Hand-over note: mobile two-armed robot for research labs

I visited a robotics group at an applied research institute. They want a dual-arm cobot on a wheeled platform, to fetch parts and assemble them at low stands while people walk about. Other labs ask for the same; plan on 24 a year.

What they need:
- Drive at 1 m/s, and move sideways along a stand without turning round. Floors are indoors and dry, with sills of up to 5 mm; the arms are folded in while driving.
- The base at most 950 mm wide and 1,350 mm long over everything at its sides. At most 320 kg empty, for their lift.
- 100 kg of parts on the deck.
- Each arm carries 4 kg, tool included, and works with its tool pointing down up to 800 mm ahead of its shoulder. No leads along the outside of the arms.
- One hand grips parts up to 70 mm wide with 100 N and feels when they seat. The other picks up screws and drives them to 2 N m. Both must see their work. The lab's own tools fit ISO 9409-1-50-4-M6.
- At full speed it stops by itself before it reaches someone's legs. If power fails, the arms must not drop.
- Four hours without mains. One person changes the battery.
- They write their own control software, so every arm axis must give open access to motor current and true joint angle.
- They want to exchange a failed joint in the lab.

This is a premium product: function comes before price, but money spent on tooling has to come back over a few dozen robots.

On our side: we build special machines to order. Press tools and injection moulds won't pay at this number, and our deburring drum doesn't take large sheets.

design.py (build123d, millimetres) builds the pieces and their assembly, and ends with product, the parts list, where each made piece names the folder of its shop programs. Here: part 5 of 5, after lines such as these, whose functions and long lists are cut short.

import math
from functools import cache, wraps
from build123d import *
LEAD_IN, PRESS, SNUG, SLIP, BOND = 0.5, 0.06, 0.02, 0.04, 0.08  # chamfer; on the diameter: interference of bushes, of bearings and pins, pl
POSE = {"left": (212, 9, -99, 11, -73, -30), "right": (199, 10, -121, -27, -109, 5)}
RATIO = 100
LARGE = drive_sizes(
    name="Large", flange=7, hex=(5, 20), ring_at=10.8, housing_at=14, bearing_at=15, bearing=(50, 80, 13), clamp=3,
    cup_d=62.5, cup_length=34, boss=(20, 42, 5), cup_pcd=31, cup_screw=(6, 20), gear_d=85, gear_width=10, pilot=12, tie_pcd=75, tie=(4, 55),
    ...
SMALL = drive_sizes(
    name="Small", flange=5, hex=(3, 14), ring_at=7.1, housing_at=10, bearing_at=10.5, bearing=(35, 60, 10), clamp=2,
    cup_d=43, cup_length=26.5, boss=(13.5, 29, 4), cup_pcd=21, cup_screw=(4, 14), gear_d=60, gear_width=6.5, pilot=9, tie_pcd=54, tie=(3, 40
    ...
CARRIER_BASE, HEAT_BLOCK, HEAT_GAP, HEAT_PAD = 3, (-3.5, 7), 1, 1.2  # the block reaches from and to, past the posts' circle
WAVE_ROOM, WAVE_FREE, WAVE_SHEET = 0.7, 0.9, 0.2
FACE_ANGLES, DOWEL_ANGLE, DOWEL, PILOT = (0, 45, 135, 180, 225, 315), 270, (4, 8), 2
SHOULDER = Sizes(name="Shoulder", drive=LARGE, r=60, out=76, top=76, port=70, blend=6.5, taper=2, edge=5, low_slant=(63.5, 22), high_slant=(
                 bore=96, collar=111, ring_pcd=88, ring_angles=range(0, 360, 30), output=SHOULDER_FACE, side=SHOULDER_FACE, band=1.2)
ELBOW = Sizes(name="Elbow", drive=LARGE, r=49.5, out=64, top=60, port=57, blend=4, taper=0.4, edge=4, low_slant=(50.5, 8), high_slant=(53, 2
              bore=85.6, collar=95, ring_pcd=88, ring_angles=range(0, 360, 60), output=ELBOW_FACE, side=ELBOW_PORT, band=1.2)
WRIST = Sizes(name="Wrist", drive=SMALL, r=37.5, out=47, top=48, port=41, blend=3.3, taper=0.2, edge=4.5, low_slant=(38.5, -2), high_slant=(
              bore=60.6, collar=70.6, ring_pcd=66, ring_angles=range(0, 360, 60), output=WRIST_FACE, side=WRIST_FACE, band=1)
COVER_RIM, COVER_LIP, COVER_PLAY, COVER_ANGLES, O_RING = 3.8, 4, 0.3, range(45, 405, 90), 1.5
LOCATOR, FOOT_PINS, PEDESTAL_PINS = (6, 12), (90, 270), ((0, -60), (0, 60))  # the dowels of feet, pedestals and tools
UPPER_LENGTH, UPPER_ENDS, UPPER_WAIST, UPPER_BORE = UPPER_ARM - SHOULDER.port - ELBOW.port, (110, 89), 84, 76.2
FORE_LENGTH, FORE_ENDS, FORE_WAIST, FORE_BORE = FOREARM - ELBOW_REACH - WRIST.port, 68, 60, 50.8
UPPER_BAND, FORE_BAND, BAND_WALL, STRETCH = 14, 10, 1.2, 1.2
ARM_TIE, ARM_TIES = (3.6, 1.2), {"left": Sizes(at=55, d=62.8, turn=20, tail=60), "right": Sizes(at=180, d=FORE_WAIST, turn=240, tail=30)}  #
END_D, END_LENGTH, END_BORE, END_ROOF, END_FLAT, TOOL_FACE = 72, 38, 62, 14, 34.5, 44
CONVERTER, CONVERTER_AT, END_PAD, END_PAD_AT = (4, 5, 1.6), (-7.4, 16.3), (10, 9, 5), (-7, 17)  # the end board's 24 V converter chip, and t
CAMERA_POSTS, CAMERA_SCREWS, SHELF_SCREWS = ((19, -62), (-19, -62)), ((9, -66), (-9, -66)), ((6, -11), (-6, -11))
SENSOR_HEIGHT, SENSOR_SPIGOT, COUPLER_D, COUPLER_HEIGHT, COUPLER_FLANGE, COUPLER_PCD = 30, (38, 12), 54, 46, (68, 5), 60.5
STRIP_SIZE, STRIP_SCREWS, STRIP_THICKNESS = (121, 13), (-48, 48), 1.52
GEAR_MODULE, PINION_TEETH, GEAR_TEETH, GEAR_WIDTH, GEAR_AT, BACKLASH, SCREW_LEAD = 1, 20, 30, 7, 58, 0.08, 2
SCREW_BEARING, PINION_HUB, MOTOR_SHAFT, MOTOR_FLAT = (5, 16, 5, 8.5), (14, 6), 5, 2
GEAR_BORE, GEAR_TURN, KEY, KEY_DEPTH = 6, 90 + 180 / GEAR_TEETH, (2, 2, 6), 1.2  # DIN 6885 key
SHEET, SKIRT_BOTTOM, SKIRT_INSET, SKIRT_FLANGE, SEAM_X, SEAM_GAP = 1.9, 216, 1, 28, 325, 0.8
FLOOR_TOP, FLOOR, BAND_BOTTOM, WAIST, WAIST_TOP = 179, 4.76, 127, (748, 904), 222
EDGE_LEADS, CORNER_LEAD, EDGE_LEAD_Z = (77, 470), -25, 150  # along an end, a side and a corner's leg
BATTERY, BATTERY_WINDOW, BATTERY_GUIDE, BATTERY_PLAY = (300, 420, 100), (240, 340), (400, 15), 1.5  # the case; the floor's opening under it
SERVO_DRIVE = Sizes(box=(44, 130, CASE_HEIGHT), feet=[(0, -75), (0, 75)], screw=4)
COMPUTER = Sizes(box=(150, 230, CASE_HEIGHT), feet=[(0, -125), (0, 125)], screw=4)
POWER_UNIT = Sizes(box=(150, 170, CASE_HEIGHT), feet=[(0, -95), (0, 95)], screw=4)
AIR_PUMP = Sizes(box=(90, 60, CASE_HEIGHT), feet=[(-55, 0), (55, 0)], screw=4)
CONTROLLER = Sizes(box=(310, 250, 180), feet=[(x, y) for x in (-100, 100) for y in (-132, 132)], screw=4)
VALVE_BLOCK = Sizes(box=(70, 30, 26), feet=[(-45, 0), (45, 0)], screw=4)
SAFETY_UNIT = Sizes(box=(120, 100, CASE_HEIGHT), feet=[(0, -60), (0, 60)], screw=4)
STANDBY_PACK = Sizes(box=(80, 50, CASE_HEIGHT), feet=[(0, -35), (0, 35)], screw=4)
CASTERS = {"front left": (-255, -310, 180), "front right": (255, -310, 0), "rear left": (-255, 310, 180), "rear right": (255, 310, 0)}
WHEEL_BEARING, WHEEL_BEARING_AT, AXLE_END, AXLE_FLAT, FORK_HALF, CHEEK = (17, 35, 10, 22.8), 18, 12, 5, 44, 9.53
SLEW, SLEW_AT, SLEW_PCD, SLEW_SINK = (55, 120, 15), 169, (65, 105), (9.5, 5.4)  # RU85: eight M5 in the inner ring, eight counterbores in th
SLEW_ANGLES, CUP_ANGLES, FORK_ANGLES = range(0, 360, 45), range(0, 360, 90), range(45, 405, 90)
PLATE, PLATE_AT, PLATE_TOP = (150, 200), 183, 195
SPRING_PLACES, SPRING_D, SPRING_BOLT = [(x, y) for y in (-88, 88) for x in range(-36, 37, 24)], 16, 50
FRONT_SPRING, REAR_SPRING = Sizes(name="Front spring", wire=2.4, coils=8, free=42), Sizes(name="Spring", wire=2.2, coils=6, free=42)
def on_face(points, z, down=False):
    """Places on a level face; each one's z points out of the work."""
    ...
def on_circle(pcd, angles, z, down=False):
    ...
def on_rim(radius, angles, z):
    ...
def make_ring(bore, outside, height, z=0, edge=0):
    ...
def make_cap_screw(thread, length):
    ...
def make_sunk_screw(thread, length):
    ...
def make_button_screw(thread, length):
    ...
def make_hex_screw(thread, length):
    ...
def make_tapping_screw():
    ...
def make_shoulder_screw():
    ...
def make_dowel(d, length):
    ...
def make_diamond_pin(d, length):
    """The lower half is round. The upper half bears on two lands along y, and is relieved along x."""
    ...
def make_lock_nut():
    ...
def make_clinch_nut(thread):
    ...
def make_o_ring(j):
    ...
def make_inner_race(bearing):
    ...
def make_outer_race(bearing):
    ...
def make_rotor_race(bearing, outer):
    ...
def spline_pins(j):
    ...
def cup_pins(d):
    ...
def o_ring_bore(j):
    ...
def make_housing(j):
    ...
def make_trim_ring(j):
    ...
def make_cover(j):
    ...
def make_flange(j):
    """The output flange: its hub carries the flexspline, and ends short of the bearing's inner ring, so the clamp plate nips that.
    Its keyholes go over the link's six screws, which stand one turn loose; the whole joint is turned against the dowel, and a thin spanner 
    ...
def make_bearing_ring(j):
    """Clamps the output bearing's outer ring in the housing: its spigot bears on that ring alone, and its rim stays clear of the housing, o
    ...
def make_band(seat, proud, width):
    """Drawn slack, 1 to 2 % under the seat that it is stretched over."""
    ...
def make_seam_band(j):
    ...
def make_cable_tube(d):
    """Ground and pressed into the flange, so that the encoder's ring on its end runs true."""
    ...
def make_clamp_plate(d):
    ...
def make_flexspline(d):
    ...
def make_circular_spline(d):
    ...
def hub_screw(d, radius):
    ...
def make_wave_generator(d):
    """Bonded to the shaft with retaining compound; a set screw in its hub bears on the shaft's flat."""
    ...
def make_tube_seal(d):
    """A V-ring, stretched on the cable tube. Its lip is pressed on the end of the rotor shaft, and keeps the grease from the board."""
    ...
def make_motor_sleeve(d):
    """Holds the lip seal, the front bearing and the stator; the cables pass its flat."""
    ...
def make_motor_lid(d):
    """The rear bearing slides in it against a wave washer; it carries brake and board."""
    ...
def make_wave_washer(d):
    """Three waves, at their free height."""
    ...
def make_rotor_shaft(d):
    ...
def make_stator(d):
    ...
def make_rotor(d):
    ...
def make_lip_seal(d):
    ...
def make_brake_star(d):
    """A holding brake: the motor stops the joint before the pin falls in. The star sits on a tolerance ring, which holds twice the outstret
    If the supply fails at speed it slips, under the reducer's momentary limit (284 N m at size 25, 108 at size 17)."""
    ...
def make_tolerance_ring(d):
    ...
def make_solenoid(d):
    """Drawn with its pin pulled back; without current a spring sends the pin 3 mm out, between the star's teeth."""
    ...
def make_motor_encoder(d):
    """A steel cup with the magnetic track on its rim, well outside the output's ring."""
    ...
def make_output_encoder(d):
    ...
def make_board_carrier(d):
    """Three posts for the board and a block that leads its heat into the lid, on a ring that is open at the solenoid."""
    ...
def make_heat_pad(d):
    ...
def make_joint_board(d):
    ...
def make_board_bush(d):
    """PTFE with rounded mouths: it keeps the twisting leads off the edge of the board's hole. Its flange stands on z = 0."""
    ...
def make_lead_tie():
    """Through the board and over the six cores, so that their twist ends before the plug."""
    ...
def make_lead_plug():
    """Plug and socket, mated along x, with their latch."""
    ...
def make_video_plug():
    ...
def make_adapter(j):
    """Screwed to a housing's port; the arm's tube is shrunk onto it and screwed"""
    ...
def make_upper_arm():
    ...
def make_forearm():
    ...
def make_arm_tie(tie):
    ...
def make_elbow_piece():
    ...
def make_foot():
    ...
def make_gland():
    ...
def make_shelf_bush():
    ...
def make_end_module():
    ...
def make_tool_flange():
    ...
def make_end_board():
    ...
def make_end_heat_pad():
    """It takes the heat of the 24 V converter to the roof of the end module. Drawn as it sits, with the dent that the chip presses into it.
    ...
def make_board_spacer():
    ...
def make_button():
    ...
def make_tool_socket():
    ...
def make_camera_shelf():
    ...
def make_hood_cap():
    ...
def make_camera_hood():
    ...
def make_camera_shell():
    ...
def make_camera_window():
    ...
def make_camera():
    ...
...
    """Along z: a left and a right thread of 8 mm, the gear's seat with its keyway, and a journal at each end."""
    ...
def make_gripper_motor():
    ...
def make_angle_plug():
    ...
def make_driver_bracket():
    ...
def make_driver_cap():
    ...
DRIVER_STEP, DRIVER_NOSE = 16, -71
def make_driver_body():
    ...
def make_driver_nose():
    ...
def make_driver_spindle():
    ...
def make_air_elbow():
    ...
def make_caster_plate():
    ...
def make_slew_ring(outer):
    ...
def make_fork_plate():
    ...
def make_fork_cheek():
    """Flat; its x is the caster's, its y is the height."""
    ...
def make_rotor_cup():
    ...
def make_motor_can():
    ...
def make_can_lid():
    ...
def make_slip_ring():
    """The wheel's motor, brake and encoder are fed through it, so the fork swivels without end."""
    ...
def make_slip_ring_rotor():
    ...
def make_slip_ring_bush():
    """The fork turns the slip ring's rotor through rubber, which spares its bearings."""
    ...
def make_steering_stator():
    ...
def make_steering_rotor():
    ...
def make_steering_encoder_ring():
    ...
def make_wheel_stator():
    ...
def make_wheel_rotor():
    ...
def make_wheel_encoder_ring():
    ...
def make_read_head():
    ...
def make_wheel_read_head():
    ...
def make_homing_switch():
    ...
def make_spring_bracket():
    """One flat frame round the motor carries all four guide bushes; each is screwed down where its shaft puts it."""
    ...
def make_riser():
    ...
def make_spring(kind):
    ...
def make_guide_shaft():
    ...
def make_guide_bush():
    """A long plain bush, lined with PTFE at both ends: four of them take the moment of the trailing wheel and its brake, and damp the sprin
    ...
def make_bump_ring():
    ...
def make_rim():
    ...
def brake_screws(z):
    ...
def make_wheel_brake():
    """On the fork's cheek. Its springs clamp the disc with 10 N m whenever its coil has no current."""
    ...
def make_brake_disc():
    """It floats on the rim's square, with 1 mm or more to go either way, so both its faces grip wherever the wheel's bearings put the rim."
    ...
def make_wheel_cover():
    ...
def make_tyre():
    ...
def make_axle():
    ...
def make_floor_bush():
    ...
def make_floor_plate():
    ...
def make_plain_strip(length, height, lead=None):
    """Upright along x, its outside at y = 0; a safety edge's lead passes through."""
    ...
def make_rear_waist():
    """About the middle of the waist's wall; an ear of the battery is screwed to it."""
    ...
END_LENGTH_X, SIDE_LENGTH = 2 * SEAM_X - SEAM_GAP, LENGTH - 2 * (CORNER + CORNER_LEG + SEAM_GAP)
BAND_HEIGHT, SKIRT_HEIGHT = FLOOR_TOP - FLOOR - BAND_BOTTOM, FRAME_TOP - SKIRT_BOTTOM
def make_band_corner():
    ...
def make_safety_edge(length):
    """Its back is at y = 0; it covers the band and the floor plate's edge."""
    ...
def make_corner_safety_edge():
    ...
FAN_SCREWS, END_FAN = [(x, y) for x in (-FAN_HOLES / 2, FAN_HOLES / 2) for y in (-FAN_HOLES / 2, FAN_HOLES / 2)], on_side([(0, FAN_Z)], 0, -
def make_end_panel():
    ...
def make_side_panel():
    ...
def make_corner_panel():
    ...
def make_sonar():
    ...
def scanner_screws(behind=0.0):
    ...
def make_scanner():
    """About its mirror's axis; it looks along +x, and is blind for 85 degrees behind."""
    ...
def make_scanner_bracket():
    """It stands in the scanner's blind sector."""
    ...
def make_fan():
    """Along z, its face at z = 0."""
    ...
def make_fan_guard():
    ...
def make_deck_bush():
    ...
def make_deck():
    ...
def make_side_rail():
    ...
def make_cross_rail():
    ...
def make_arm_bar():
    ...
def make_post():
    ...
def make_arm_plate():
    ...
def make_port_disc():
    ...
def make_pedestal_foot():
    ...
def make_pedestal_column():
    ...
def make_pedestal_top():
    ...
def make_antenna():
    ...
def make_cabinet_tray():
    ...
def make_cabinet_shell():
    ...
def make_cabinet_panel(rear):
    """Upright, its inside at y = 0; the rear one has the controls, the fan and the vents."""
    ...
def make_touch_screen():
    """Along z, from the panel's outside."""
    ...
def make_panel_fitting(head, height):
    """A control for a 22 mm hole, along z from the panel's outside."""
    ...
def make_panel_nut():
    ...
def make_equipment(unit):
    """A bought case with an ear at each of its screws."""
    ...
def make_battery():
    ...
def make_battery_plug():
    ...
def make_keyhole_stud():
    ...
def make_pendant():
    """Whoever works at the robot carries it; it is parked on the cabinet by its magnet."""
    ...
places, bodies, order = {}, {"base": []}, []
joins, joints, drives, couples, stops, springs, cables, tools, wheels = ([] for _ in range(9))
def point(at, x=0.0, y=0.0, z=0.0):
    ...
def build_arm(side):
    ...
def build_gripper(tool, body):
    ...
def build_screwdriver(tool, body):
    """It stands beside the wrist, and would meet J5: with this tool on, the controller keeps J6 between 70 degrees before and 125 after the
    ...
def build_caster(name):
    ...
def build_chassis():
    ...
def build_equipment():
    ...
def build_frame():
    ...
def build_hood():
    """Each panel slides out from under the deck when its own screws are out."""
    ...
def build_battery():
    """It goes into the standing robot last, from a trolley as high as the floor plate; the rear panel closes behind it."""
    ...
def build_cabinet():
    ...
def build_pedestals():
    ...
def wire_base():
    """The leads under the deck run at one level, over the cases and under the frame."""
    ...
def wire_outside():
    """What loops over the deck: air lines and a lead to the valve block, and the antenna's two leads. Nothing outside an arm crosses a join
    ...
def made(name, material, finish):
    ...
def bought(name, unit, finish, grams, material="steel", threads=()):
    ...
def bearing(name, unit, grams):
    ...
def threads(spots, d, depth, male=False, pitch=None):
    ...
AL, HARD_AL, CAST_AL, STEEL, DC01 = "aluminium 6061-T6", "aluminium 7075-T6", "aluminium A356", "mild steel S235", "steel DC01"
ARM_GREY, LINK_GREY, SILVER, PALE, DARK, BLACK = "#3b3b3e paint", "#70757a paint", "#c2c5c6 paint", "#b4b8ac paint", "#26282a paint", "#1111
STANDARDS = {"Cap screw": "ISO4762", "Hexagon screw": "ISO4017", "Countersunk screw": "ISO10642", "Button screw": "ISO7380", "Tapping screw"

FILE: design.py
def list_pieces():
    table = {}
    for name in places:
        kind, _, size = name.rpartition(" ")
        if kind in STANDARDS:
            table[name] = {"bought": f"{STANDARDS[kind]} {size}", "finish": "blackened steel"}
    for j in (SHOULDER, ELBOW, WRIST):
        for part, material, finish in (("housing", CAST_AL, ARM_GREY), ("cover", "PA12", "#303033 paint"), ("trim ring", "PA12", SILVER), ("flange", HARD_AL, "aluminium"), ("adapter", AL, "aluminium"),
                                       ("bearing ring", HARD_AL, ARM_GREY), ("seam band", "silicone", "#46464a plastic" if j is WRIST else "#c8cacc plastic")):
            table |= made(f"{j.name} {part}", material, finish)
        table[f"{j.name} O-ring"] = {"bought": f"ORING {o_ring_bore(j):g}x{O_RING}"}
    for d, motor, grams in ((LARGE, "48 V 450 W 1.45 N m", (300, 150, 90, 220, 110, 290, 7, 14, 11)), (SMALL, "48 V 125 W 0.32 N m", (105, 35, 30, 70, 50, 130, 4, 7, 6))):
        for part, material, finish in (("cable tube", "stainless steel 304", "stainless steel"), ("clamp plate", HARD_AL, "aluminium"), ("motor sleeve", AL, "aluminium"), ("motor lid", AL, "aluminium"),
                                       ("rotor shaft", "alloy steel 42CrMo4", "steel"), ("brake star", "wear steel 450 HB", "blackened steel"), ("board carrier", AL, "aluminium"), ("joint board", "FR4", "green")):
            table |= made(f"{d.name} {part}", material, finish)
        motor, reducer = f"frameless brushless motor {d.stator[1]} x {d.stack}, {motor}", f"strain wave reducer set, size {d.size}, {RATIO}:1"
        table |= bought(f"{d.name} stator", motor, "copper", grams[0]) | bought(f"{d.name} rotor", motor, "nickel", grams[1])
        for part, g in zip(("flexspline", "circular spline", "wave generator"), grams[2:]):
            table |= bought(f"{d.name} {part}", reducer, "steel", g, "steel", threads(hub_screw(d, (d.ball[1] + 7) / 2), 3, 7) if part == "wave generator" else ())
        table |= bearing(f"{d.name} output bearing", "sealed crossed-roller bearing {} x {} x {}".format(*d.bearing), grams[5])
        table |= bearing(f"{d.name} rotor bearing", "thin ball bearing {} x {} x {}".format(*d.ball), grams[6])
        table |= bought(f"{d.name} lip seal", f"shaft seal {d.ball[0]} x {d.ball[1]} x {d.seal_width}", "black rubber", 2, "rubber NBR")
        table |= bought(f"{d.name} tube seal", f"V-ring seal for a shaft of {d.tube_d:.0f}", "black rubber", 1, "rubber NBR")
        table |= bought(f"{d.name} tolerance ring", f"tolerance ring {d.shaft_end} x {d.star_width:.2g}, slipping at {d.slip} N m", "stainless steel", round(d.star_width / 6, 1))
        table |= bought(f"{d.name} board bush", f"flanged PTFE cable bush {d.board_hole - 2} x {d.board_hole}", "white plastic", 0.3, "PTFE")
        table |= bought(f"{d.name} brake solenoid", "brake solenoid 48 V 2 W with a sprung pin", "zinc steel", grams[7])
        table |= bought(f"{d.name} motor encoder ring", f"magnetic encoder ring on a steel cup, {d.encoders[2]} across", "dark grey plastic", grams[8])
        table |= bought(f"{d.name} output encoder ring", f"absolute magnetic encoder ring {d.tube_d:g} x {d.encoders[0]}", "black plastic", 2, "ferrite")
        table |= bought(f"{d.name} heat pad", f"self-adhesive thermal gap pad {HEAT_PAD} mm, 5 W/m K, punched", "grey plastic", 0.5, "silicone")
        table |= bought(f"{d.name} wave washer", f"wave washer for a bearing of {d.ball[1]}, {WAVE_SHEET} thick", "blackened steel", round(d.ball[1] / 200, 2), "spring steel")
        table[f"{d.name} wave washer"]["flexible"] = True
    for size in (LARGE.pin, SMALL.pin, DOWEL):
        table |= bought("Hardened pin {}x{}".format(*size), "hardened and ground diamond locating pin, {} m6 x {}, relieved over half its length".format(*size), "steel", round(0.0053 * size[0] ** 2 * size[1], 1))
    for names, material, finish in (
            (("Upper arm", "Forearm"), AL, ARM_GREY), (("Foot",), AL, LINK_GREY), (("Elbow piece",), CAST_AL, LINK_GREY),
            (("Shoulder tube band", "Elbow tube band", "Forearm band"), "silicone", "#505055 plastic"), (("Camera hood", "Camera shell"), "PA12", SILVER), (("End board",), "FR4", "green"),
            (("Finger pad",), "rubber NBR", "#8a8d88 plastic"),
            (("End module", "Camera shelf", "Finger", "Driver bracket", "Driver cap", "Gripper disc", "Caster plate", "Rotor cup", "Motor can", "Can lid", "Spring bracket", "Bracket riser", "Port disc"), AL, "aluminium"),
            (("Fork plate", "Fork cheek", "Rim", "Wheel cover"), AL, BLACK),
            (("Tool flange", "Jaw"), HARD_AL, "aluminium"), (("Gripper body", "Gripper cap", "Gripper socket cap", "Arm plate"), AL, PALE), (("Coupler",), AL, BLACK),
            (("Guide cover",), DC01, BLACK), (("Guide strip",), "stainless steel 304", "stainless steel"), (("Jaw sleeve",), "phosphor bronze", "bronze"), (("Gripper pinion", "Gripper gear", "Axle"), "steel C45", "blackened steel"),
            (("Spring",), "spring steel", "zinc steel"), (("Front spring",), "spring steel", "blackened steel"), (("Scanner bracket",), DC01, DARK),
            (("Floor plate", "Band end", "Band side", "Band corner", "Waist end", "Waist rear", "Waist side", "Battery guide"), STEEL, DARK),
            (("Side rail", "Cross rail", "Arm bar", "Post"), STEEL, DARK), (("Pedestal foot", "Pedestal column", "Pedestal top"), STEEL, BLACK),
            (("Deck", "End panel", "Side panel", "Corner panel", "Cabinet tray", "Cabinet shell", "Cabinet front", "Cabinet back"), DC01, PALE)):
        for name in names:
            table |= made(name, material, finish)
    origin, gripper_motor, ball_screw = [Location()], "brushless servo motor 28 x 70, 24 V 20 W, 0.065 N m, with its drive, encoder and brake", "ground ball screw 8 x 2, left and right hand, with two nuts"
    steering, hub_motor = "frameless outer-rotor motor 122 x 28, 48 V 200 W 6 N m", "frameless outer-rotor motor 96 x 24, 48 V 100 W 3 N m"
    slew, driver = "crossed-roller bearing RU85, 55 x 120 x 15", "electric screwdriver with gear motor 24 V 36 W, 5 A at the peak, and its drive (start input, torque cut-off, OK signal), 2 N m, 500 rpm, a magnetic bit and a vacuum nose"
    brake, slip_ring = "spring-applied brake 94 x 20, 48 V 19 W, 10 N m", "slip ring 32 x 55, 48 V, three ways of 10 A and nine of 2 A"
    for entry in (
            ("Wheel brake", brake, "zinc steel", 620, "steel", threads(brake_screws(-FORK_HALF), 5, 9)), ("Wheel brake disc", brake, "blackened steel", 45),
            ("Slip ring", slip_ring, "black plastic", 110, "PBT-GF30"), ("Slip ring rotor", slip_ring, "steel", 40), ("Slip ring bush", "rubber cable bush 12 x 18", "black rubber", 2, "rubber EPDM"),
            ("Guide shaft", "hardened and ground linear shaft 16 x 100, one end stepped to 12 and tapped M8", "steel", 140, "steel", threads(on_face([(0, 0)], PLATE_AT + 0.5, down=True), 8, 20)),
            ("Guide bush", "oil-free linear bush 16 x 28 x 70 with a centre flange and two PTFE-lined sleeves 16 x 20", "steel", 190), ("Guide washer", "plain washer ISO 7089, M8", "zinc steel", 1.8),
            ("Bump ring", "polyurethane buffer ring 16 x 25 x 5", "#c8a820 plastic", 1.8, "TPU"), ("Floor bush", "rubber cable bush 20 x 26", "black rubber", 3, "rubber EPDM"),
            ("Keyhole stud", "keyhole stud M5, neck 7, head 12", "zinc steel", 4, "steel", threads(origin, 5, 5, True)),
            ("Radio pendant", "radio pendant with a two-channel emergency stop, a hold-to-run joystick, its own cell and a magnet in its back", "#c8a820 plastic", 320, "ABS"),
            ("Corner safety edge", "self-adhesive safety edge 24 V, 20 x 52, moulded corner", "#26282a plastic", 90, "rubber EPDM"),
            ("Lead plug", "in-line plug and socket, keyed and latched, eight crimped ways of 7 A, 48 V", "black plastic", 4, "PA6"), ("Video plug", "coaxial in-line plug and socket MMCX", "brass", 1, "brass"),
            ("Lead tie", "releasable cable tie 2.5 x 100", "white plastic", 0.2, "PA6"), ("Left forearm tie", "cable tie 3.6 x 280", "white plastic", 1.3, "PA6"), ("Right forearm tie", "cable tie 3.6 x 250", "white plastic", 1.2, "PA6"),
            ("Foot gland", "cable gland M16 x 1.5", "black plastic", 9, "PA6", threads(origin, 16, 8, True)), ("Button", "sealed push button 7 mm, 24 V", "black plastic", 2, "PA6"),
            ("Tool socket", "hybrid round socket M8, 24 V, two power contacts of 8 A and two signal contacts", "nickel", 5, "brass", threads(origin, 8, 7, True, 1)), ("Shelf bush", "rubber cable bush 4.5 x 7", "black rubber", 0.2, "rubber EPDM"),
            ("Stop collar", "spacer 8.2 x 15 x 9", "aluminium", 3, "aluminium"), ("Hood cap", "rubber blanking cap for a 6 mm hole", "black rubber", 0.2, "rubber EPDM"),
            ("Key", "parallel key DIN 6885, 2 x 2 x 6", "steel", 0.2), ("Board spacer", "spacer 3.2 x 6 x 5", "white plastic", 0.2, "PA6"),
            ("End heat pad", "soft self-adhesive thermal gap pad {} x {} x {}, 5 W/m K".format(*END_PAD), "grey plastic", 1.4, "silicone"),
            ("Camera", "5 megapixel camera 5 V with lens and ring light", "black plastic", 55, "aluminium", threads(on_face(CAMERA_SCREWS, -END_LENGTH), 3, 6)), ("Camera window", "glass disc 28 x 1.5", "clear", 2.3, "glass"),
            ("Force sensor", "six-axis force sensor 24 V 2 W with an RS-485 serial line, 63 x 30", "aluminium", 220, "aluminium", threads(coupler_screws(SENSOR_SPIGOT[0] / 2), 4, 10)),
            ("Gripper motor", gripper_motor, "black plastic", 170, "steel", threads(on_face([(y, 0) for y, z in GRIP_MOTOR_SCREWS], 0), 3, 5)), ("Gripper motor shaft", gripper_motor, "steel", 2),
            ("Set screw M3x5", "set screw ISO 4026 M3 x 5", "blackened steel", 0.2, "steel", threads([Pos(0, 0, 5)], 3, 5, True)), ("Ball screw", ball_screw, "steel", 50), ("Ball nut", ball_screw, "steel", 16), ("Guide rod", "hardened and ground shaft 8 x 145", "steel", 56),
            ("Gripper plug", "angled plug and socket M8, 24 V 4 A", "nickel", 22, "brass", threads(origin, 8, 8, True, 1)),
            ("Screwdriver body", driver, "black plastic", 330, "PA6"), ("Screwdriver nose", driver, "stainless steel", 130, "steel", threads(on_rim(9.5, [0], DRIVER_NOSE + 9), 5, 5)), ("Screwdriver spindle", driver, "blackened steel", 25),
            ("Air elbow", "push-in elbow M5 for a 6 mm tube", "black plastic", 5, "PA6", threads(origin, 5, 4, True)),
            ("Steering bearing inner ring", slew, "steel", 330, "steel", threads(on_circle(SLEW_PCD[0], SLEW_ANGLES, SLEW_AT + SLEW[2]), 5, SLEW[2])), ("Steering bearing outer ring", slew, "steel", 670),
            ("Steering stator", steering, "copper", 1400), ("Steering rotor", steering, "nickel", 460), ("Wheel stator", hub_motor, "copper", 950), ("Wheel rotor", hub_motor, "nickel", 250),
            ("Steering encoder ring", "magnetic encoder ring, 128 across", "black plastic", 20, "ferrite"), ("Wheel encoder ring", "magnetic encoder ring, 41 across", "black plastic", 4, "ferrite"),
            ("Steering read head", "magnetic read head 5 V, 2048 pulses", "black plastic", 3, "PA6"), ("Wheel read head", "magnetic read head 5 V, 1024 pulses, two independent channels", "black plastic", 1, "PA6"),
            ("Homing switch", "reflective infrared switch 24 V, for 5 to 15 mm", "black plastic", 4, "PA6"), ("Axle washer", "large washer ISO 7093, M6", "zinc steel", 3),
            ("Tyre", "polyurethane tread 128 x 108 x 36, for bonding", "#c8a820 plastic", 160, "TPU"), ("Shoulder screw 8x50", "shoulder screw ISO 7379, 8 x 50, M6", "blackened steel", 26, "steel", threads([Pos(0, 0, -SPRING_BOLT)], 6, 9, True)),
            ("End safety edge", "self-adhesive safety edge 24 V, 20 x 52, 650 long", "#26282a plastic", 400, "rubber EPDM"), ("Side safety edge", "self-adhesive safety edge 24 V, 20 x 52, 1030 long", "#26282a plastic", 640, "rubber EPDM"),
            ("Fan", "fan 92 x 25, 24 V 3 W, with four M3 clip nuts", "black plastic", 100, "PBT-GF30", threads(on_face(FAN_SCREWS, 0), 3, 8)), ("Fan guard", "wire guard for a 92 mm fan", "black paint", 20),
            ("Deck bush", "rubber cable bush 54 x 60, with a neck for a cable tie", "black rubber", 18, "rubber EPDM"),
            ("Ultrasonic sensor", "ultrasonic sensor 24 V, 11 mm", "black plastic", 8, "ABS"), ("Antenna", "antenna for the wireless network and the radio stop, on an M6 stud", "white plastic", 45, "ABS", threads(origin, 6, 8, True)),
            ("Battery", "lithium battery 48 V 40 Ah in a slide-in steel case with ears, grip and socket, with fuse, protection, thermistor and charging module", "black paint", 19000), ("Computer", "industrial computer 24 V 60 W with motion card", "black paint", 3500, "aluminium"),
            ("Power unit", "power unit: 80 A main fuse, branch fuses, two contactors, radio stop receiver, converter 24 V 10 A", "zinc steel", 2600), ("Air pump", "air and vacuum pump 24 V 25 W, with pressure switch and silencer", "aluminium", 900, "aluminium"),
            ("Servo drive", "two-axis servo drive 48 V 20 A, with safe torque off, a safe brake output and a brake release input", "black paint", 750, "aluminium"), ("Valve block", "block of two 3/2 air valves 24 V, with self-closing tool couplings", "aluminium", 140, "aluminium"),
            ("Arm controller", "arm controller 48 V DC, limited to 15 A and to 27 A for a second, with its brake resistor and a two-channel input for a controlled stop", "dark grey paint", 14000), ("Touch screen", "touch screen 7 inch, 24 V 8 W", "black plastic", 550, "ABS"),
            ("Stop button", "emergency stop button 22 mm, two channels, 24 V", "red plastic", 60, "PA6", threads(origin, 22, 12, True, 1)),
            ("Main switch", "main switch 22 mm, 48 V, for the coils of the contactors and for the converter", "black plastic", 50, "PA6", threads(origin, 22, 12, True, 1)),
            ("Charging socket", "charging socket 22 mm, 54.6 V 10 A", "black plastic", 40, "PA6", threads(origin, 22, 12, True, 1)),
            ("Release button", "push button 22 mm, 48 V 4 A, hold to release the wheels' brakes, with a contact for the safety controller", "blue plastic", 45, "PA6", threads(origin, 22, 12, True, 1)),
            ("Safety scanner", "safety laser scanner 24 V 4 W, PL d, 275 degrees, 3 m, 70 ms, with switched fields and scan data", "black plastic", 750, "aluminium", threads(scanner_screws(), 5, 9)),
            ("Safety controller", "safety controller 24 V 8 W, PL e, 15 ms, with speed monitors for four wheels, inputs for scanners and edges, and delayed outputs", "#c8a820 plastic", 700, "PC"),
            ("Standby pack", "standby battery 48 V 1 Ah, with charger, fuse, protection and thermistor", "black plastic", 500, "ABS"),
            ("Battery plug", "keyed battery plug 48 V 120 A, two poles and two charging contacts", "blue plastic", 110, "PC"),
            ("Panel nut", "ring nut M22 x 1", "black plastic", 2, "PA6", threads([Pos(0, 0, -SHEET)], 22, 6, False, 1))):
        table |= bought(*entry)
    for name, size in (("Wheel bearing", "6003"), ("Screw bearing", "625")):
        table |= {f"{name} {ring} ring": {"bought": f"BEARING {size}"} for ring in ("inner", "outer")}
    return {name: table[name] for name in places}


def list_tolerances():
    """The holes of the reducer's pins keep their place to the face and the pilot that the same part sits on."""
    table = {}
    for j in (SHOULDER, ELBOW, WRIST):
        d = j.drive
        for part, pins, pilot in (("housing", spline_pins(j), d.gear_d + SLIP), ("flange", cup_pins(d), d.boss[0] - SLIP)):
            table[f"{j.name} {part}"] = {"datums": [point(pins[0], 0, d.pin[0]), point(Pos(-pilot / 2, 0, pins[0].position.Z + 2))],
                                         "features": [{"at": point(pin, 0, 0, -2), "position": 0.05} for pin in pins]}
    return table


if __name__ == "__main__":
    build_chassis()
    for caster in CASTERS:
        build_caster(caster)
    build_equipment()
    build_frame()
    build_hood()
    build_cabinet()
    build_pedestals()
    left_tool = build_arm("left")
    right_tool = build_arm("right")
    build_gripper(left_tool, "left link 6")
    build_screwdriver(right_tool, "right link 6")
    build_battery()
    wire_base()
    wire_outside()

    assembly = Compound(children=[
        *[at * make_floor_plate() for at in places["Floor plate"]],  # Floor plate
        *[at * make_plain_strip(END_LENGTH_X, BAND_HEIGHT, EDGE_LEADS[0]) for at in places["Band end"]],  # Band end
        *[at * make_plain_strip(SIDE_LENGTH, BAND_HEIGHT, EDGE_LEADS[1]) for at in places["Band side"]],  # Band side
        *[at * make_band_corner() for at in places["Band corner"]],  # Band corner
        *[at * make_plain_strip(WAIST[0], WAIST_TOP - FLOOR_TOP) for at in places["Waist end"]],  # Waist end
        *[at * make_rear_waist() for at in places["Waist rear"]],  # Waist rear
        *[at * make_plain_strip(*BATTERY_GUIDE) for at in places["Battery guide"]],  # Battery guide
        *[at * make_plain_strip(WAIST[1] - 2 * SHEET - 1, WAIST_TOP - FLOOR_TOP) for at in places["Waist side"]],  # Waist side
        *[at * make_safety_edge(END_LENGTH_X) for at in places["End safety edge"]],  # End safety edge
        *[at * make_safety_edge(SIDE_LENGTH) for at in places["Side safety edge"]],  # Side safety edge
        *[at * make_corner_safety_edge() for at in places["Corner safety edge"]],  # Corner safety edge
        *[at * make_floor_bush() for at in places["Floor bush"]],  # Floor bush
        *[at * make_caster_plate() for at in places["Caster plate"]],  # Caster plate
        *[at * make_guide_shaft() for at in places["Guide shaft"]],  # Guide shaft
        *[at * make_ring(8.4, 16, 1.6) for at in places["Guide washer"]],  # Guide washer
        *[at * make_cap_screw(8, 16) for at in places["Cap screw M8x16"]],  # Cap screw M8x16
        *[at * make_bump_ring() for at in places["Bump ring"]],  # Bump ring
        *[at * make_slew_ring(False) for at in places["Steering bearing inner ring"]],  # Steering bearing inner ring
        *[at * make_slew_ring(True) for at in places["Steering bearing outer ring"]],  # Steering bearing outer ring
        *[at * make_cap_screw(5, 20) for at in places["Cap screw M5x20"]],  # Cap screw M5x20
        *[at * make_homing_switch() for at in places["Homing switch"]],  # Homing switch
        *[at * make_cap_screw(3, 12) for at in places["Cap screw M3x12"]],  # Cap screw M3x12
        *[at * make_fork_plate() for at in places["Fork plate"]],  # Fork plate
        *[at * make_rotor_cup() for at in places["Rotor cup"]],  # Rotor cup
        *[at * make_steering_rotor() for at in places["Steering rotor"]],  # Steering rotor
        *[at * make_steering_encoder_ring() for at in places["Steering encoder ring"]],  # Steering encoder ring
        *[at * make_cap_screw(5, 30) for at in places["Cap screw M5x30"]],  # Cap screw M5x30
        *[at * make_motor_can() for at in places["Motor can"]],  # Motor can
        *[at * make_can_lid() for at in places["Can lid"]],  # Can lid
        *[at * make_read_head() for at in places["Steering read head"]],  # Steering read head
        *[at * make_steering_stator() for at in places["Steering stator"]],  # Steering stator
        *[at * make_cap_screw(4, 80) for at in places["Cap screw M4x80"]],  # Cap screw M4x80
        *[at * make_slip_ring() for at in places["Slip ring"]],  # Slip ring
        *[at * make_slip_ring_rotor() for at in places["Slip ring rotor"]],  # Slip ring rotor
        *[at * make_slip_ring_bush() for at in places["Slip ring bush"]],  # Slip ring bush
        *[at * make_axle() for at in places["Axle"]],  # Axle
        *[at * make_wheel_stator() for at in places["Wheel stator"]],  # Wheel stator
        *[at * make_wheel_read_head() for at in places["Wheel read head"]],  # Wheel read head
        *[at * make_rim() for at in places["Rim"]],  # Rim
        *[at * make_tyre() for at in places["Tyre"]],  # Tyre
        *[at * make_inner_race(WHEEL_BEARING) for at in places["Wheel bearing inner ring"]],  # Wheel bearing inner ring
        *[at * make_outer_race(WHEEL_BEARING) for at in places["Wheel bearing outer ring"]],  # Wheel bearing outer ring
        *[at * make_wheel_rotor() for at in places["Wheel rotor"]],  # Wheel rotor
        *[at * make_wheel_cover() for at in places["Wheel cover"]],  # Wheel cover
        *[at * make_wheel_encoder_ring() for at in places["Wheel encoder ring"]],  # Wheel encoder ring
        *[at * make_cap_screw(3, 10) for at in places["Cap screw M3x10"]],  # Cap screw M3x10
        *[at * make_wheel_brake() for at in places["Wheel brake"]],  # Wheel brake
        *[at * make_brake_disc() for at in places["Wheel brake disc"]],  # Wheel brake disc
        *[at * make_cap_screw(5, 16) for at in places["Cap screw M5x16"]],  # Cap screw M5x16
        *[at * make_fork_cheek() for at in places["Fork cheek"]],  # Fork cheek
        *[at * make_ring(6.4, 18, 1.6) for at in places["Axle washer"]],  # Axle washer
        *[at * make_cap_screw(6, 12) for at in places["Cap screw M6x12"]],  # Cap screw M6x12
        *[at * make_cap_screw(6, 20) for at in places["Cap screw M6x20"]],  # Cap screw M6x20
        *[at * make_spring(FRONT_SPRING) for at in places["Front spring"]],  # Front spring
        *[at * make_spring(REAR_SPRING) for at in places["Spring"]],  # Spring
        *[at * make_spring_bracket() for at in places["Spring bracket"]],  # Spring bracket
        *[at * make_riser() for at in places["Bracket riser"]],  # Bracket riser
        *[at * make_cap_screw(6, 80) for at in places["Cap screw M6x80"]],  # Cap screw M6x80
        *[at * make_guide_bush() for at in places["Guide bush"]],  # Guide bush
        *[at * make_shoulder_screw() for at in places["Shoulder screw 8x50"]],  # Shoulder screw 8x50
        *[at * make_lock_nut() for at in places["Lock nut M6"]],  # Lock nut M6
        *[at * make_equipment(COMPUTER) for at in places["Computer"]],  # Computer
        *[at * make_cap_screw(4, 6) for at in places["Cap screw M4x6"]],  # Cap screw M4x6
        *[at * make_equipment(POWER_UNIT) for at in places["Power unit"]],  # Power unit
        *[at * make_equipment(AIR_PUMP) for at in places["Air pump"]],  # Air pump
        *[at * make_equipment(SERVO_DRIVE) for at in places["Servo drive"]],  # Servo drive
        *[at * make_equipment(SAFETY_UNIT) for at in places["Safety controller"]],  # Safety controller
        *[at * make_equipment(STANDBY_PACK) for at in places["Standby pack"]],  # Standby pack
        *[at * make_scanner_bracket() for at in places["Scanner bracket"]],  # Scanner bracket
        *[at * make_scanner() for at in places["Safety scanner"]],  # Safety scanner
        *[at * make_cap_screw(5, 10) for at in places["Cap screw M5x10"]],  # Cap screw M5x10
        *[at * make_side_rail() for at in places["Side rail"]],  # Side rail
        *[at * make_cross_rail() for at in places["Cross rail"]],  # Cross rail
        *[at * make_arm_bar() for at in places["Arm bar"]],  # Arm bar
        *[at * make_post() for at in places["Post"]],  # Post
        *[at * make_cap_screw(10, 25) for at in places["Cap screw M10x25"]],  # Cap screw M10x25
        *[at * make_battery() for at in places["Battery"]],  # Battery
        *[at * make_battery_plug() for at in places["Battery plug"]],  # Battery plug
        *[at * make_keyhole_stud() for at in places["Keyhole stud"]],  # Keyhole stud
        *[at * make_deck() for at in places["Deck"]],  # Deck
        *[at * make_clinch_nut(4) for at in places["Clinch nut M4"]],  # Clinch nut M4
        *[at * make_deck_bush() for at in places["Deck bush"]],  # Deck bush
        *[at * make_end_panel() for at in places["End panel"]],  # End panel
        *[at * make_clinch_nut(3) for at in places["Clinch nut M3"]],  # Clinch nut M3
        *[at * make_fan_guard() for at in places["Fan guard"]],  # Fan guard
        *[at * make_fan() for at in places["Fan"]],  # Fan
        *[at * make_button_screw(3, 10) for at in places["Button screw M3x10"]],  # Button screw M3x10
        *[at * make_sonar() for at in places["Ultrasonic sensor"]],  # Ultrasonic sensor
        *[at * make_side_panel() for at in places["Side panel"]],  # Side panel
        *[at * make_corner_panel() for at in places["Corner panel"]],  # Corner panel
        *[at * make_sunk_screw(3, 8) for at in places["Countersunk screw M3x8"]],  # Countersunk screw M3x8
        *[at * make_cabinet_tray() for at in places["Cabinet tray"]],  # Cabinet tray
        *[at * make_equipment(CONTROLLER) for at in places["Arm controller"]],  # Arm controller
        *[at * make_cap_screw(4, 10) for at in places["Cap screw M4x10"]],  # Cap screw M4x10
        *[at * make_cabinet_shell() for at in places["Cabinet shell"]],  # Cabinet shell
        *[at * make_cabinet_panel(False) for at in places["Cabinet front"]],  # Cabinet front
        *[at * make_cabinet_panel(True) for at in places["Cabinet back"]],  # Cabinet back
        *[at * make_touch_screen() for at in places["Touch screen"]],  # Touch screen
        *[at * make_button_screw(3, 8) for at in places["Button screw M3x8"]],  # Button screw M3x8
        *[at * make_panel_fitting(40, 30) for at in places["Stop button"]],  # Stop button
        *[at * make_panel_nut() for at in places["Panel nut"]],  # Panel nut
        *[at * make_panel_fitting(26, 16) for at in places["Main switch"]],  # Main switch
        *[at * make_panel_fitting(28, 12) for at in places["Charging socket"]],  # Charging socket
        *[at * make_panel_fitting(24, 12) for at in places["Release button"]],  # Release button
        *[at * make_pendant() for at in places["Radio pendant"]],  # Radio pendant
        *[at * make_button_screw(4, 8) for at in places["Button screw M4x8"]],  # Button screw M4x8
        *[at * make_arm_plate() for at in places["Arm plate"]],  # Arm plate
        *[at * make_dowel(*LOCATOR) for at in places["Dowel 6x12"]],  # Dowel 6x12
        *[at * make_port_disc() for at in places["Port disc"]],  # Port disc
        *[at * make_equipment(VALVE_BLOCK) for at in places["Valve block"]],  # Valve block
        *[at * make_cap_screw(4, 8) for at in places["Cap screw M4x8"]],  # Cap screw M4x8
        *[at * make_antenna() for at in places["Antenna"]],  # Antenna
        *[at * make_pedestal_foot() for at in places["Pedestal foot"]],  # Pedestal foot
        *[at * make_pedestal_column() for at in places["Pedestal column"]],  # Pedestal column
        *[at * make_pedestal_top() for at in places["Pedestal top"]],  # Pedestal top
        *[at * make_cap_screw(8, 45) for at in places["Cap screw M8x45"]],  # Cap screw M8x45
        *[at * make_foot() for at in places["Foot"]],  # Foot
        *[at * make_gland() for at in places["Foot gland"]],  # Foot gland
        *[at * make_dowel(4, 8) for at in places["Dowel 4x8"]],  # Dowel 4x8
        *[at * make_flange(SHOULDER) for at in places["Shoulder flange"]],  # Shoulder flange
        *[at * make_hex_screw(5, 20) for at in places["Hexagon screw M5x20"]],  # Hexagon screw M5x20
        *[at * make_cable_tube(LARGE) for at in places["Large cable tube"]],  # Large cable tube
        *[at * make_diamond_pin(*LARGE.pin) for at in places["Hardened pin 4x16"]],  # Hardened pin 4x16
        *[at * make_seam_band(SHOULDER) for at in places["Shoulder seam band"]],  # Shoulder seam band
        *[at * make_housing(SHOULDER) for at in places["Shoulder housing"]],  # Shoulder housing
        *[at * make_inner_race(LARGE.bearing) for at in places["Large output bearing inner ring"]],  # Large output bearing inner ring
        *[at * make_outer_race(LARGE.bearing) for at in places["Large output bearing outer ring"]],  # Large output bearing outer ring
        *[at * make_bearing_ring(SHOULDER) for at in places["Shoulder bearing ring"]],  # Shoulder bearing ring
        *[at * make_clamp_plate(LARGE) for at in places["Large clamp plate"]],  # Large clamp plate
        *[at * make_flexspline(LARGE) for at in places["Large flexspline"]],  # Large flexspline
        *[at * make_tube_seal(LARGE) for at in places["Large tube seal"]],  # Large tube seal
        *[at * make_circular_spline(LARGE) for at in places["Large circular spline"]],  # Large circular spline
        *[at * make_motor_sleeve(LARGE) for at in places["Large motor sleeve"]],  # Large motor sleeve
        *[at * make_lip_seal(LARGE) for at in places["Large lip seal"]],  # Large lip seal
        *[at * make_rotor_race(LARGE.ball, False) for at in places["Large rotor bearing inner ring"]],  # Large rotor bearing inner ring
        *[at * make_rotor_race(LARGE.ball, True) for at in places["Large rotor bearing outer ring"]],  # Large rotor bearing outer ring
        *[at * make_stator(LARGE) for at in places["Large stator"]],  # Large stator
        *[at * make_rotor_shaft(LARGE) for at in places["Large rotor shaft"]],  # Large rotor shaft
        *[at * make_rotor(LARGE) for at in places["Large rotor"]],  # Large rotor
        *[at * make_wave_generator(LARGE) for at in places["Large wave generator"]],  # Large wave generator
        *[at * make_wave_washer(LARGE) for at in places["Large wave washer"]],  # Large wave washer
        *[at * make_set_screw() for at in places["Set screw M3x5"]],  # Set screw M3x5
        *[at * make_motor_lid(LARGE) for at in places["Large motor lid"]],  # Large motor lid
        *[at * make_cap_screw(4, 55) for at in places["Cap screw M4x55"]],  # Cap screw M4x55
        *[at * make_tolerance_ring(LARGE) for at in places["Large tolerance ring"]],  # Large tolerance ring
        *[at * make_brake_star(LARGE) for at in places["Large brake star"]],  # Large brake star
        *[at * make_motor_encoder(LARGE) for at in places["Large motor encoder ring"]],  # Large motor encoder ring
        *[at * make_output_encoder(LARGE) for at in places["Large output encoder ring"]],  # Large output encoder ring
        *[at * make_solenoid(LARGE) for at in places["Large brake solenoid"]],  # Large brake solenoid
        *[at * make_button_screw(3, 6) for at in places["Button screw M3x6"]],  # Button screw M3x6

        *[at * make_board_carrier(LARGE) for at in places["Large board carrier"]],  # Large board carrier
        *[at * make_heat_pad(LARGE) for at in places["Large heat pad"]],  # Large heat pad
        *[at * make_joint_board(LARGE) for at in places["Large joint board"]],  # Large joint board
        *[at * make_board_bush(LARGE) for at in places["Large board bush"]],  # Large board bush
        *[at * make_board_bush(SMALL) for at in places["Small board bush"]],  # Small board bush
        *[at * make_lead_tie() for at in places["Lead tie"]],  # Lead tie
        *[at * make_lead_plug() for at in places["Lead plug"]],  # Lead plug
        *[at * make_video_plug() for at in places["Video plug"]],  # Video plug
        *[at * make_cap_screw(3, 14) for at in places["Cap screw M3x14"]],  # Cap screw M3x14
        *[at * make_cover(SHOULDER) for at in places["Shoulder cover"]],  # Shoulder cover
        *[at * make_o_ring(SHOULDER) for at in places["Shoulder O-ring"]],  # Shoulder O-ring
        *[at * make_trim_ring(SHOULDER) for at in places["Shoulder trim ring"]],  # Shoulder trim ring
        *[at * make_adapter(SHOULDER) for at in places["Shoulder adapter"]],  # Shoulder adapter
        *[at * make_upper_arm() for at in places["Upper arm"]],  # Upper arm
        *[at * make_sunk_screw(4, 10) for at in places["Countersunk screw M4x10"]],  # Countersunk screw M4x10
        *[at * make_band(UPPER_ENDS[0], BAND_WALL, UPPER_BAND) for at in places["Shoulder tube band"]],  # Shoulder tube band
        *[at * make_end_module() for at in places["End module"]],  # End module
        *[at * make_button() for at in places["Button"]],  # Button
        *[at * make_tool_socket() for at in places["Tool socket"]],  # Tool socket
        *[at * make_board_spacer() for at in places["Board spacer"]],  # Board spacer
        *[at * make_end_heat_pad() for at in places["End heat pad"]],  # End heat pad
        *[at * make_end_board() for at in places["End board"]],  # End board
        *[at * make_tool_flange() for at in places["Tool flange"]],  # Tool flange
        *[at * make_sunk_screw(3, 10) for at in places["Countersunk screw M3x10"]],  # Countersunk screw M3x10
        *[at * make_camera_shelf() for at in places["Camera shelf"]],  # Camera shelf
        *[at * make_shelf_bush() for at in places["Shelf bush"]],  # Shelf bush
        *[at * make_cap_screw(3, 8) for at in places["Cap screw M3x8"]],  # Cap screw M3x8
        *[at * make_camera() for at in places["Camera"]],  # Camera
        *[at * make_camera_hood() for at in places["Camera hood"]],  # Camera hood
        *[at * make_hood_cap() for at in places["Hood cap"]],  # Hood cap
        *[at * make_camera_shell() for at in places["Camera shell"]],  # Camera shell
        *[at * make_tapping_screw() for at in places["Tapping screw 2.9x13"]],  # Tapping screw 2.9x13
        *[at * make_camera_window() for at in places["Camera window"]],  # Camera window
        *[at * make_flange(WRIST) for at in places["Wrist flange"]],  # Wrist flange
        *[at * make_hex_screw(3, 14) for at in places["Hexagon screw M3x14"]],  # Hexagon screw M3x14
        *[at * make_cable_tube(SMALL) for at in places["Small cable tube"]],  # Small cable tube
        *[at * make_diamond_pin(*SMALL.pin) for at in places["Hardened pin 3x12"]],  # Hardened pin 3x12
        *[at * make_diamond_pin(*DOWEL) for at in places["Hardened pin 4x8"]],  # Hardened pin 4x8
        *[at * make_seam_band(WRIST) for at in places["Wrist seam band"]],  # Wrist seam band
        *[at * make_housing(WRIST) for at in places["Wrist housing"]],  # Wrist housing
        *[at * make_inner_race(SMALL.bearing) for at in places["Small output bearing inner ring"]],  # Small output bearing inner ring
        *[at * make_outer_race(SMALL.bearing) for at in places["Small output bearing outer ring"]],  # Small output bearing outer ring
        *[at * make_bearing_ring(WRIST) for at in places["Wrist bearing ring"]],  # Wrist bearing ring
        *[at * make_clamp_plate(SMALL) for at in places["Small clamp plate"]],  # Small clamp plate
        *[at * make_flexspline(SMALL) for at in places["Small flexspline"]],  # Small flexspline
        *[at * make_cap_screw(4, 14) for at in places["Cap screw M4x14"]],  # Cap screw M4x14
        *[at * make_tube_seal(SMALL) for at in places["Small tube seal"]],  # Small tube seal
        *[at * make_circular_spline(SMALL) for at in places["Small circular spline"]],  # Small circular spline
        *[at * make_motor_sleeve(SMALL) for at in places["Small motor sleeve"]],  # Small motor sleeve
        *[at * make_lip_seal(SMALL) for at in places["Small lip seal"]],  # Small lip seal
        *[at * make_rotor_race(SMALL.ball, False) for at in places["Small rotor bearing inner ring"]],  # Small rotor bearing inner ring
        *[at * make_rotor_race(SMALL.ball, True) for at in places["Small rotor bearing outer ring"]],  # Small rotor bearing outer ring
        *[at * make_stator(SMALL) for at in places["Small stator"]],  # Small stator
        *[at * make_rotor_shaft(SMALL) for at in places["Small rotor shaft"]],  # Small rotor shaft
        *[at * make_rotor(SMALL) for at in places["Small rotor"]],  # Small rotor
        *[at * make_wave_generator(SMALL) for at in places["Small wave generator"]],  # Small wave generator
        *[at * make_wave_washer(SMALL) for at in places["Small wave washer"]],  # Small wave washer
        *[at * make_motor_lid(SMALL) for at in places["Small motor lid"]],  # Small motor lid
        *[at * make_cap_screw(3, 40) for at in places["Cap screw M3x40"]],  # Cap screw M3x40
        *[at * make_tolerance_ring(SMALL) for at in places["Small tolerance ring"]],  # Small tolerance ring
        *[at * make_brake_star(SMALL) for at in places["Small brake star"]],  # Small brake star
        *[at * make_motor_encoder(SMALL) for at in places["Small motor encoder ring"]],  # Small motor encoder ring
        *[at * make_output_encoder(SMALL) for at in places["Small output encoder ring"]],  # Small output encoder ring
        *[at * make_solenoid(SMALL) for at in places["Small brake solenoid"]],  # Small brake solenoid
        *[at * make_board_carrier(SMALL) for at in places["Small board carrier"]],  # Small board carrier
        *[at * make_heat_pad(SMALL) for at in places["Small heat pad"]],  # Small heat pad
        *[at * make_joint_board(SMALL) for at in places["Small joint board"]],  # Small joint board
        *[at * make_cover(WRIST) for at in places["Wrist cover"]],  # Wrist cover
        *[at * make_o_ring(WRIST) for at in places["Wrist O-ring"]],  # Wrist O-ring
        *[at * make_trim_ring(WRIST) for at in places["Wrist trim ring"]],  # Wrist trim ring
        *[at * make_adapter(WRIST) for at in places["Wrist adapter"]],  # Wrist adapter
        *[at * make_forearm() for at in places["Forearm"]],  # Forearm
        *[at * make_band(FORE_ENDS, BAND_WALL, FORE_BAND) for at in places["Forearm band"]],  # Forearm band
        *[at * make_arm_tie(ARM_TIES["left"]) for at in places["Left forearm tie"]],  # Left forearm tie
        *[at * make_arm_tie(ARM_TIES["right"]) for at in places["Right forearm tie"]],  # Right forearm tie
        *[at * make_elbow_piece() for at in places["Elbow piece"]],  # Elbow piece
        *[at * make_flange(ELBOW) for at in places["Elbow flange"]],  # Elbow flange
        *[at * make_seam_band(ELBOW) for at in places["Elbow seam band"]],  # Elbow seam band
        *[at * make_housing(ELBOW) for at in places["Elbow housing"]],  # Elbow housing
        *[at * make_bearing_ring(ELBOW) for at in places["Elbow bearing ring"]],  # Elbow bearing ring
        *[at * make_cover(ELBOW) for at in places["Elbow cover"]],  # Elbow cover
        *[at * make_o_ring(ELBOW) for at in places["Elbow O-ring"]],  # Elbow O-ring
        *[at * make_trim_ring(ELBOW) for at in places["Elbow trim ring"]],  # Elbow trim ring
        *[at * make_adapter(ELBOW) for at in places["Elbow adapter"]],  # Elbow adapter
        *[at * make_band(UPPER_ENDS[1], BAND_WALL, UPPER_BAND) for at in places["Elbow tube band"]],  # Elbow tube band
        *[at * make_force_sensor() for at in places["Force sensor"]],  # Force sensor
        *[at * make_cap_screw(6, 16) for at in places["Cap screw M6x16"]],  # Cap screw M6x16
        *[at * make_gripper_body() for at in places["Gripper body"]],  # Gripper body
        *[at * make_gripper_motor() for at in places["Gripper motor"]],  # Gripper motor
        *[at * make_gripper_motor_shaft() for at in places["Gripper motor shaft"]],  # Gripper motor shaft
        *[at * make_gear(PINION_TEETH, MOTOR_SHAFT, PINION_HUB) for at in places["Gripper pinion"]],  # Gripper pinion
        *[at * make_ball_screw() for at in places["Ball screw"]],  # Ball screw
        *[at * make_ball_nut() for at in places["Ball nut"]],  # Ball nut
        *[at * make_jaw() for at in places["Jaw"]],  # Jaw
        *[at * make_jaw_sleeve() for at in places["Jaw sleeve"]],  # Jaw sleeve
        *[at * make_key() for at in places["Key"]],  # Key
        *[at * make_gear(GEAR_TEETH, GEAR_BORE) for at in places["Gripper gear"]],  # Gripper gear
        *[at * make_guide_rod() for at in places["Guide rod"]],  # Guide rod
        *[at * make_stop_collar() for at in places["Stop collar"]],  # Stop collar
        *[at * make_gripper_cap(False) for at in places["Gripper cap"]],  # Gripper cap
        *[at * make_inner_race(SCREW_BEARING) for at in places["Screw bearing inner ring"]],  # Screw bearing inner ring
        *[at * make_outer_race(SCREW_BEARING) for at in places["Screw bearing outer ring"]],  # Screw bearing outer ring
        *[at * make_cap_screw(3, 16) for at in places["Cap screw M3x16"]],  # Cap screw M3x16
        *[at * make_guide_cover() for at in places["Guide cover"]],  # Guide cover
        *[at * make_strip(*STRIP_SIZE) for at in places["Guide strip"]],  # Guide strip
        *[at * make_gripper_cap(True) for at in places["Gripper socket cap"]],  # Gripper socket cap
        *[at * make_angle_plug() for at in places["Gripper plug"]],  # Gripper plug
        *[at * make_finger() for at in places["Finger"]],  # Finger
        *[at * make_finger_pad() for at in places["Finger pad"]],  # Finger pad
        *[at * make_gripper_disc() for at in places["Gripper disc"]],  # Gripper disc
        *[at * make_sunk_screw(4, 16) for at in places["Countersunk screw M4x16"]],  # Countersunk screw M4x16
        *[at * make_coupler() for at in places["Coupler"]],  # Coupler
        *[at * make_cap_screw(4, 16) for at in places["Cap screw M4x16"]],  # Cap screw M4x16
        *[at * make_driver_bracket() for at in places["Driver bracket"]],  # Driver bracket
        *[at * make_driver_body() for at in places["Screwdriver body"]],  # Screwdriver body
        *[at * make_driver_nose() for at in places["Screwdriver nose"]],  # Screwdriver nose
        *[at * make_driver_spindle() for at in places["Screwdriver spindle"]],  # Screwdriver spindle
        *[at * make_driver_cap() for at in places["Driver cap"]],  # Driver cap
        *[at * make_cap_screw(4, 25) for at in places["Cap screw M4x25"]],  # Cap screw M4x25
        *[at * make_air_elbow() for at in places["Air elbow"]],  # Air elbow
    ])

    product = {
        "name": "Dual-arm mobile manipulator",
        "yearly": 24,
        "pieces": list_pieces(),
        "bodies": bodies,
        "joins": joins,
        "joints": joints,
        "stops": stops,
        "couples": couples,
        "drives": drives,
        "springs": springs,
        "tools": tools,
        "rolls": {"along": [1, 0, 0], "wheels": wheels},
        # 48 V, 80 A: battery, its plug, 16 mm2 leads, main fuse and contactors of the power unit; from there, each on its own fuse of 20 A, to each servo drive and each arm controller.
        # 24 V, 10 A: the power unit's converter, to computer, screen, three fans, pump, ultrasonic sensors, safety controller and scanners (6 A in all). There is no mains on board.
        # Steering motor, its read head and the homing switch: the caster's servo drive. Wheel motor, its read head and its brake (0.4 A): the same drive, through the slip ring.
        # Joint motors, brakes and encoders: the joint's own board, on the three red and three black 48 V cores of 0.5 mm2 from its controller (15 A for good, 27 A for a second).
        # The green bus between the boards is a CAN pair with 120 ohms in the controller and on the end board
        # End board: 48 V, 3 A in; 24 V, 5 A out, on sockets of 8 A. It feeds gripper (0.8 A, 1.6 at its peak) and force sensor (0.1 A), or screwdriver (1.5 A, 5 at 2 N m), and reads the buttons.
        # The force sensor's socket carries an RS-485 pair; the other one the start output and the OK input of gripper or screwdriver.
        # Camera: 5 V from the end board, data by the grey cable to the controller.
        # Valves and antenna: computer; the antenna's second lead goes to the radio stop's receiver. Their leads pass the deck's port.
        # Air: the orange lines bring pressure and vacuum from the pump to the valves, the blue ones lead back to its switch and silencer. No tool is coupled to the valves.
        # Four scanners, eight safety edges, stop button, radio pendant and the wheels' speeds: the safety controller, by the yellow leads. The ultrasonic sensors only help to steer.
        # It takes the torque off each servo drive and closes its brake directly. The brakes give 4 x 10 N m / 0.064 m = 625 N, and hold the base on a slope of 1 in 5 (1 in 7 laden).
        # From 1 m/s the laden base runs 0.12 m in 120 ms and brakes in 0.31 m. The scanners' field reaches 0.85 m beyond the edges: that, 0.1 of tolerance, 0.2 for a foot ahead of its shin, and room for weaker brakes.
        # The field shrinks with the wheels' speed, never under 0.3 m but toward a station, where the controller allows 0.05 m/s.
        # The arms make a controlled stop: from their top tool speed of 1.4 m/s the motors halt in 0.25 s and 9 degrees; then the pins fall in, and after 0.5 s the contactors open.
        # Each arm controller stops its arm short of the base, whatever the lab's software asks.
        # Release button: held, it opens the wheels' brakes from the standby pack (1.6 A for half an hour) with the torque off, even with a pressed edge or no battery, so the base can be pushed.
        # The pendant's joystick backs the base away from a pressed edge at 0.05 m/s; the other edges stay live.
        "cables": cables,
        "order": order,
        "show": [
            {"move": {"roll": 250, "front right steering": 180, "rear right steering": 180}, "seconds": 1},
            {"move": {"left J1": 25, "left J2": -12, "left J3": -15, "left J4": -20, "left J5": 10, "left J6": 30, "right J1": -20, "right J2": -8, "right J3": 10, "right J4": 12, "right J5": -12, "right J6": -25, "right jaw": 15}, "seconds": 1.5},
            {"move": {"right jaw": -22}, "seconds": 0.7},
            {"move": {"bit": 1440}, "seconds": 0.8, "steady": True},
            {"move": {f"{side} J{k}": 0 for side in POSE for k in range(1, 7)}, "seconds": 1.2},
            {"move": {"roll": 0, **{f"{name} steering": 360 - turn for name, (x, y, turn) in CASTERS.items()}}, "seconds": 1},
        ],
        "tolerances": list_tolerances(),
        "carries": [{"on": ["Deck-1"], "newtons": 1000}],
        "spec": {"grams": 255000, "volts": 48},
    }
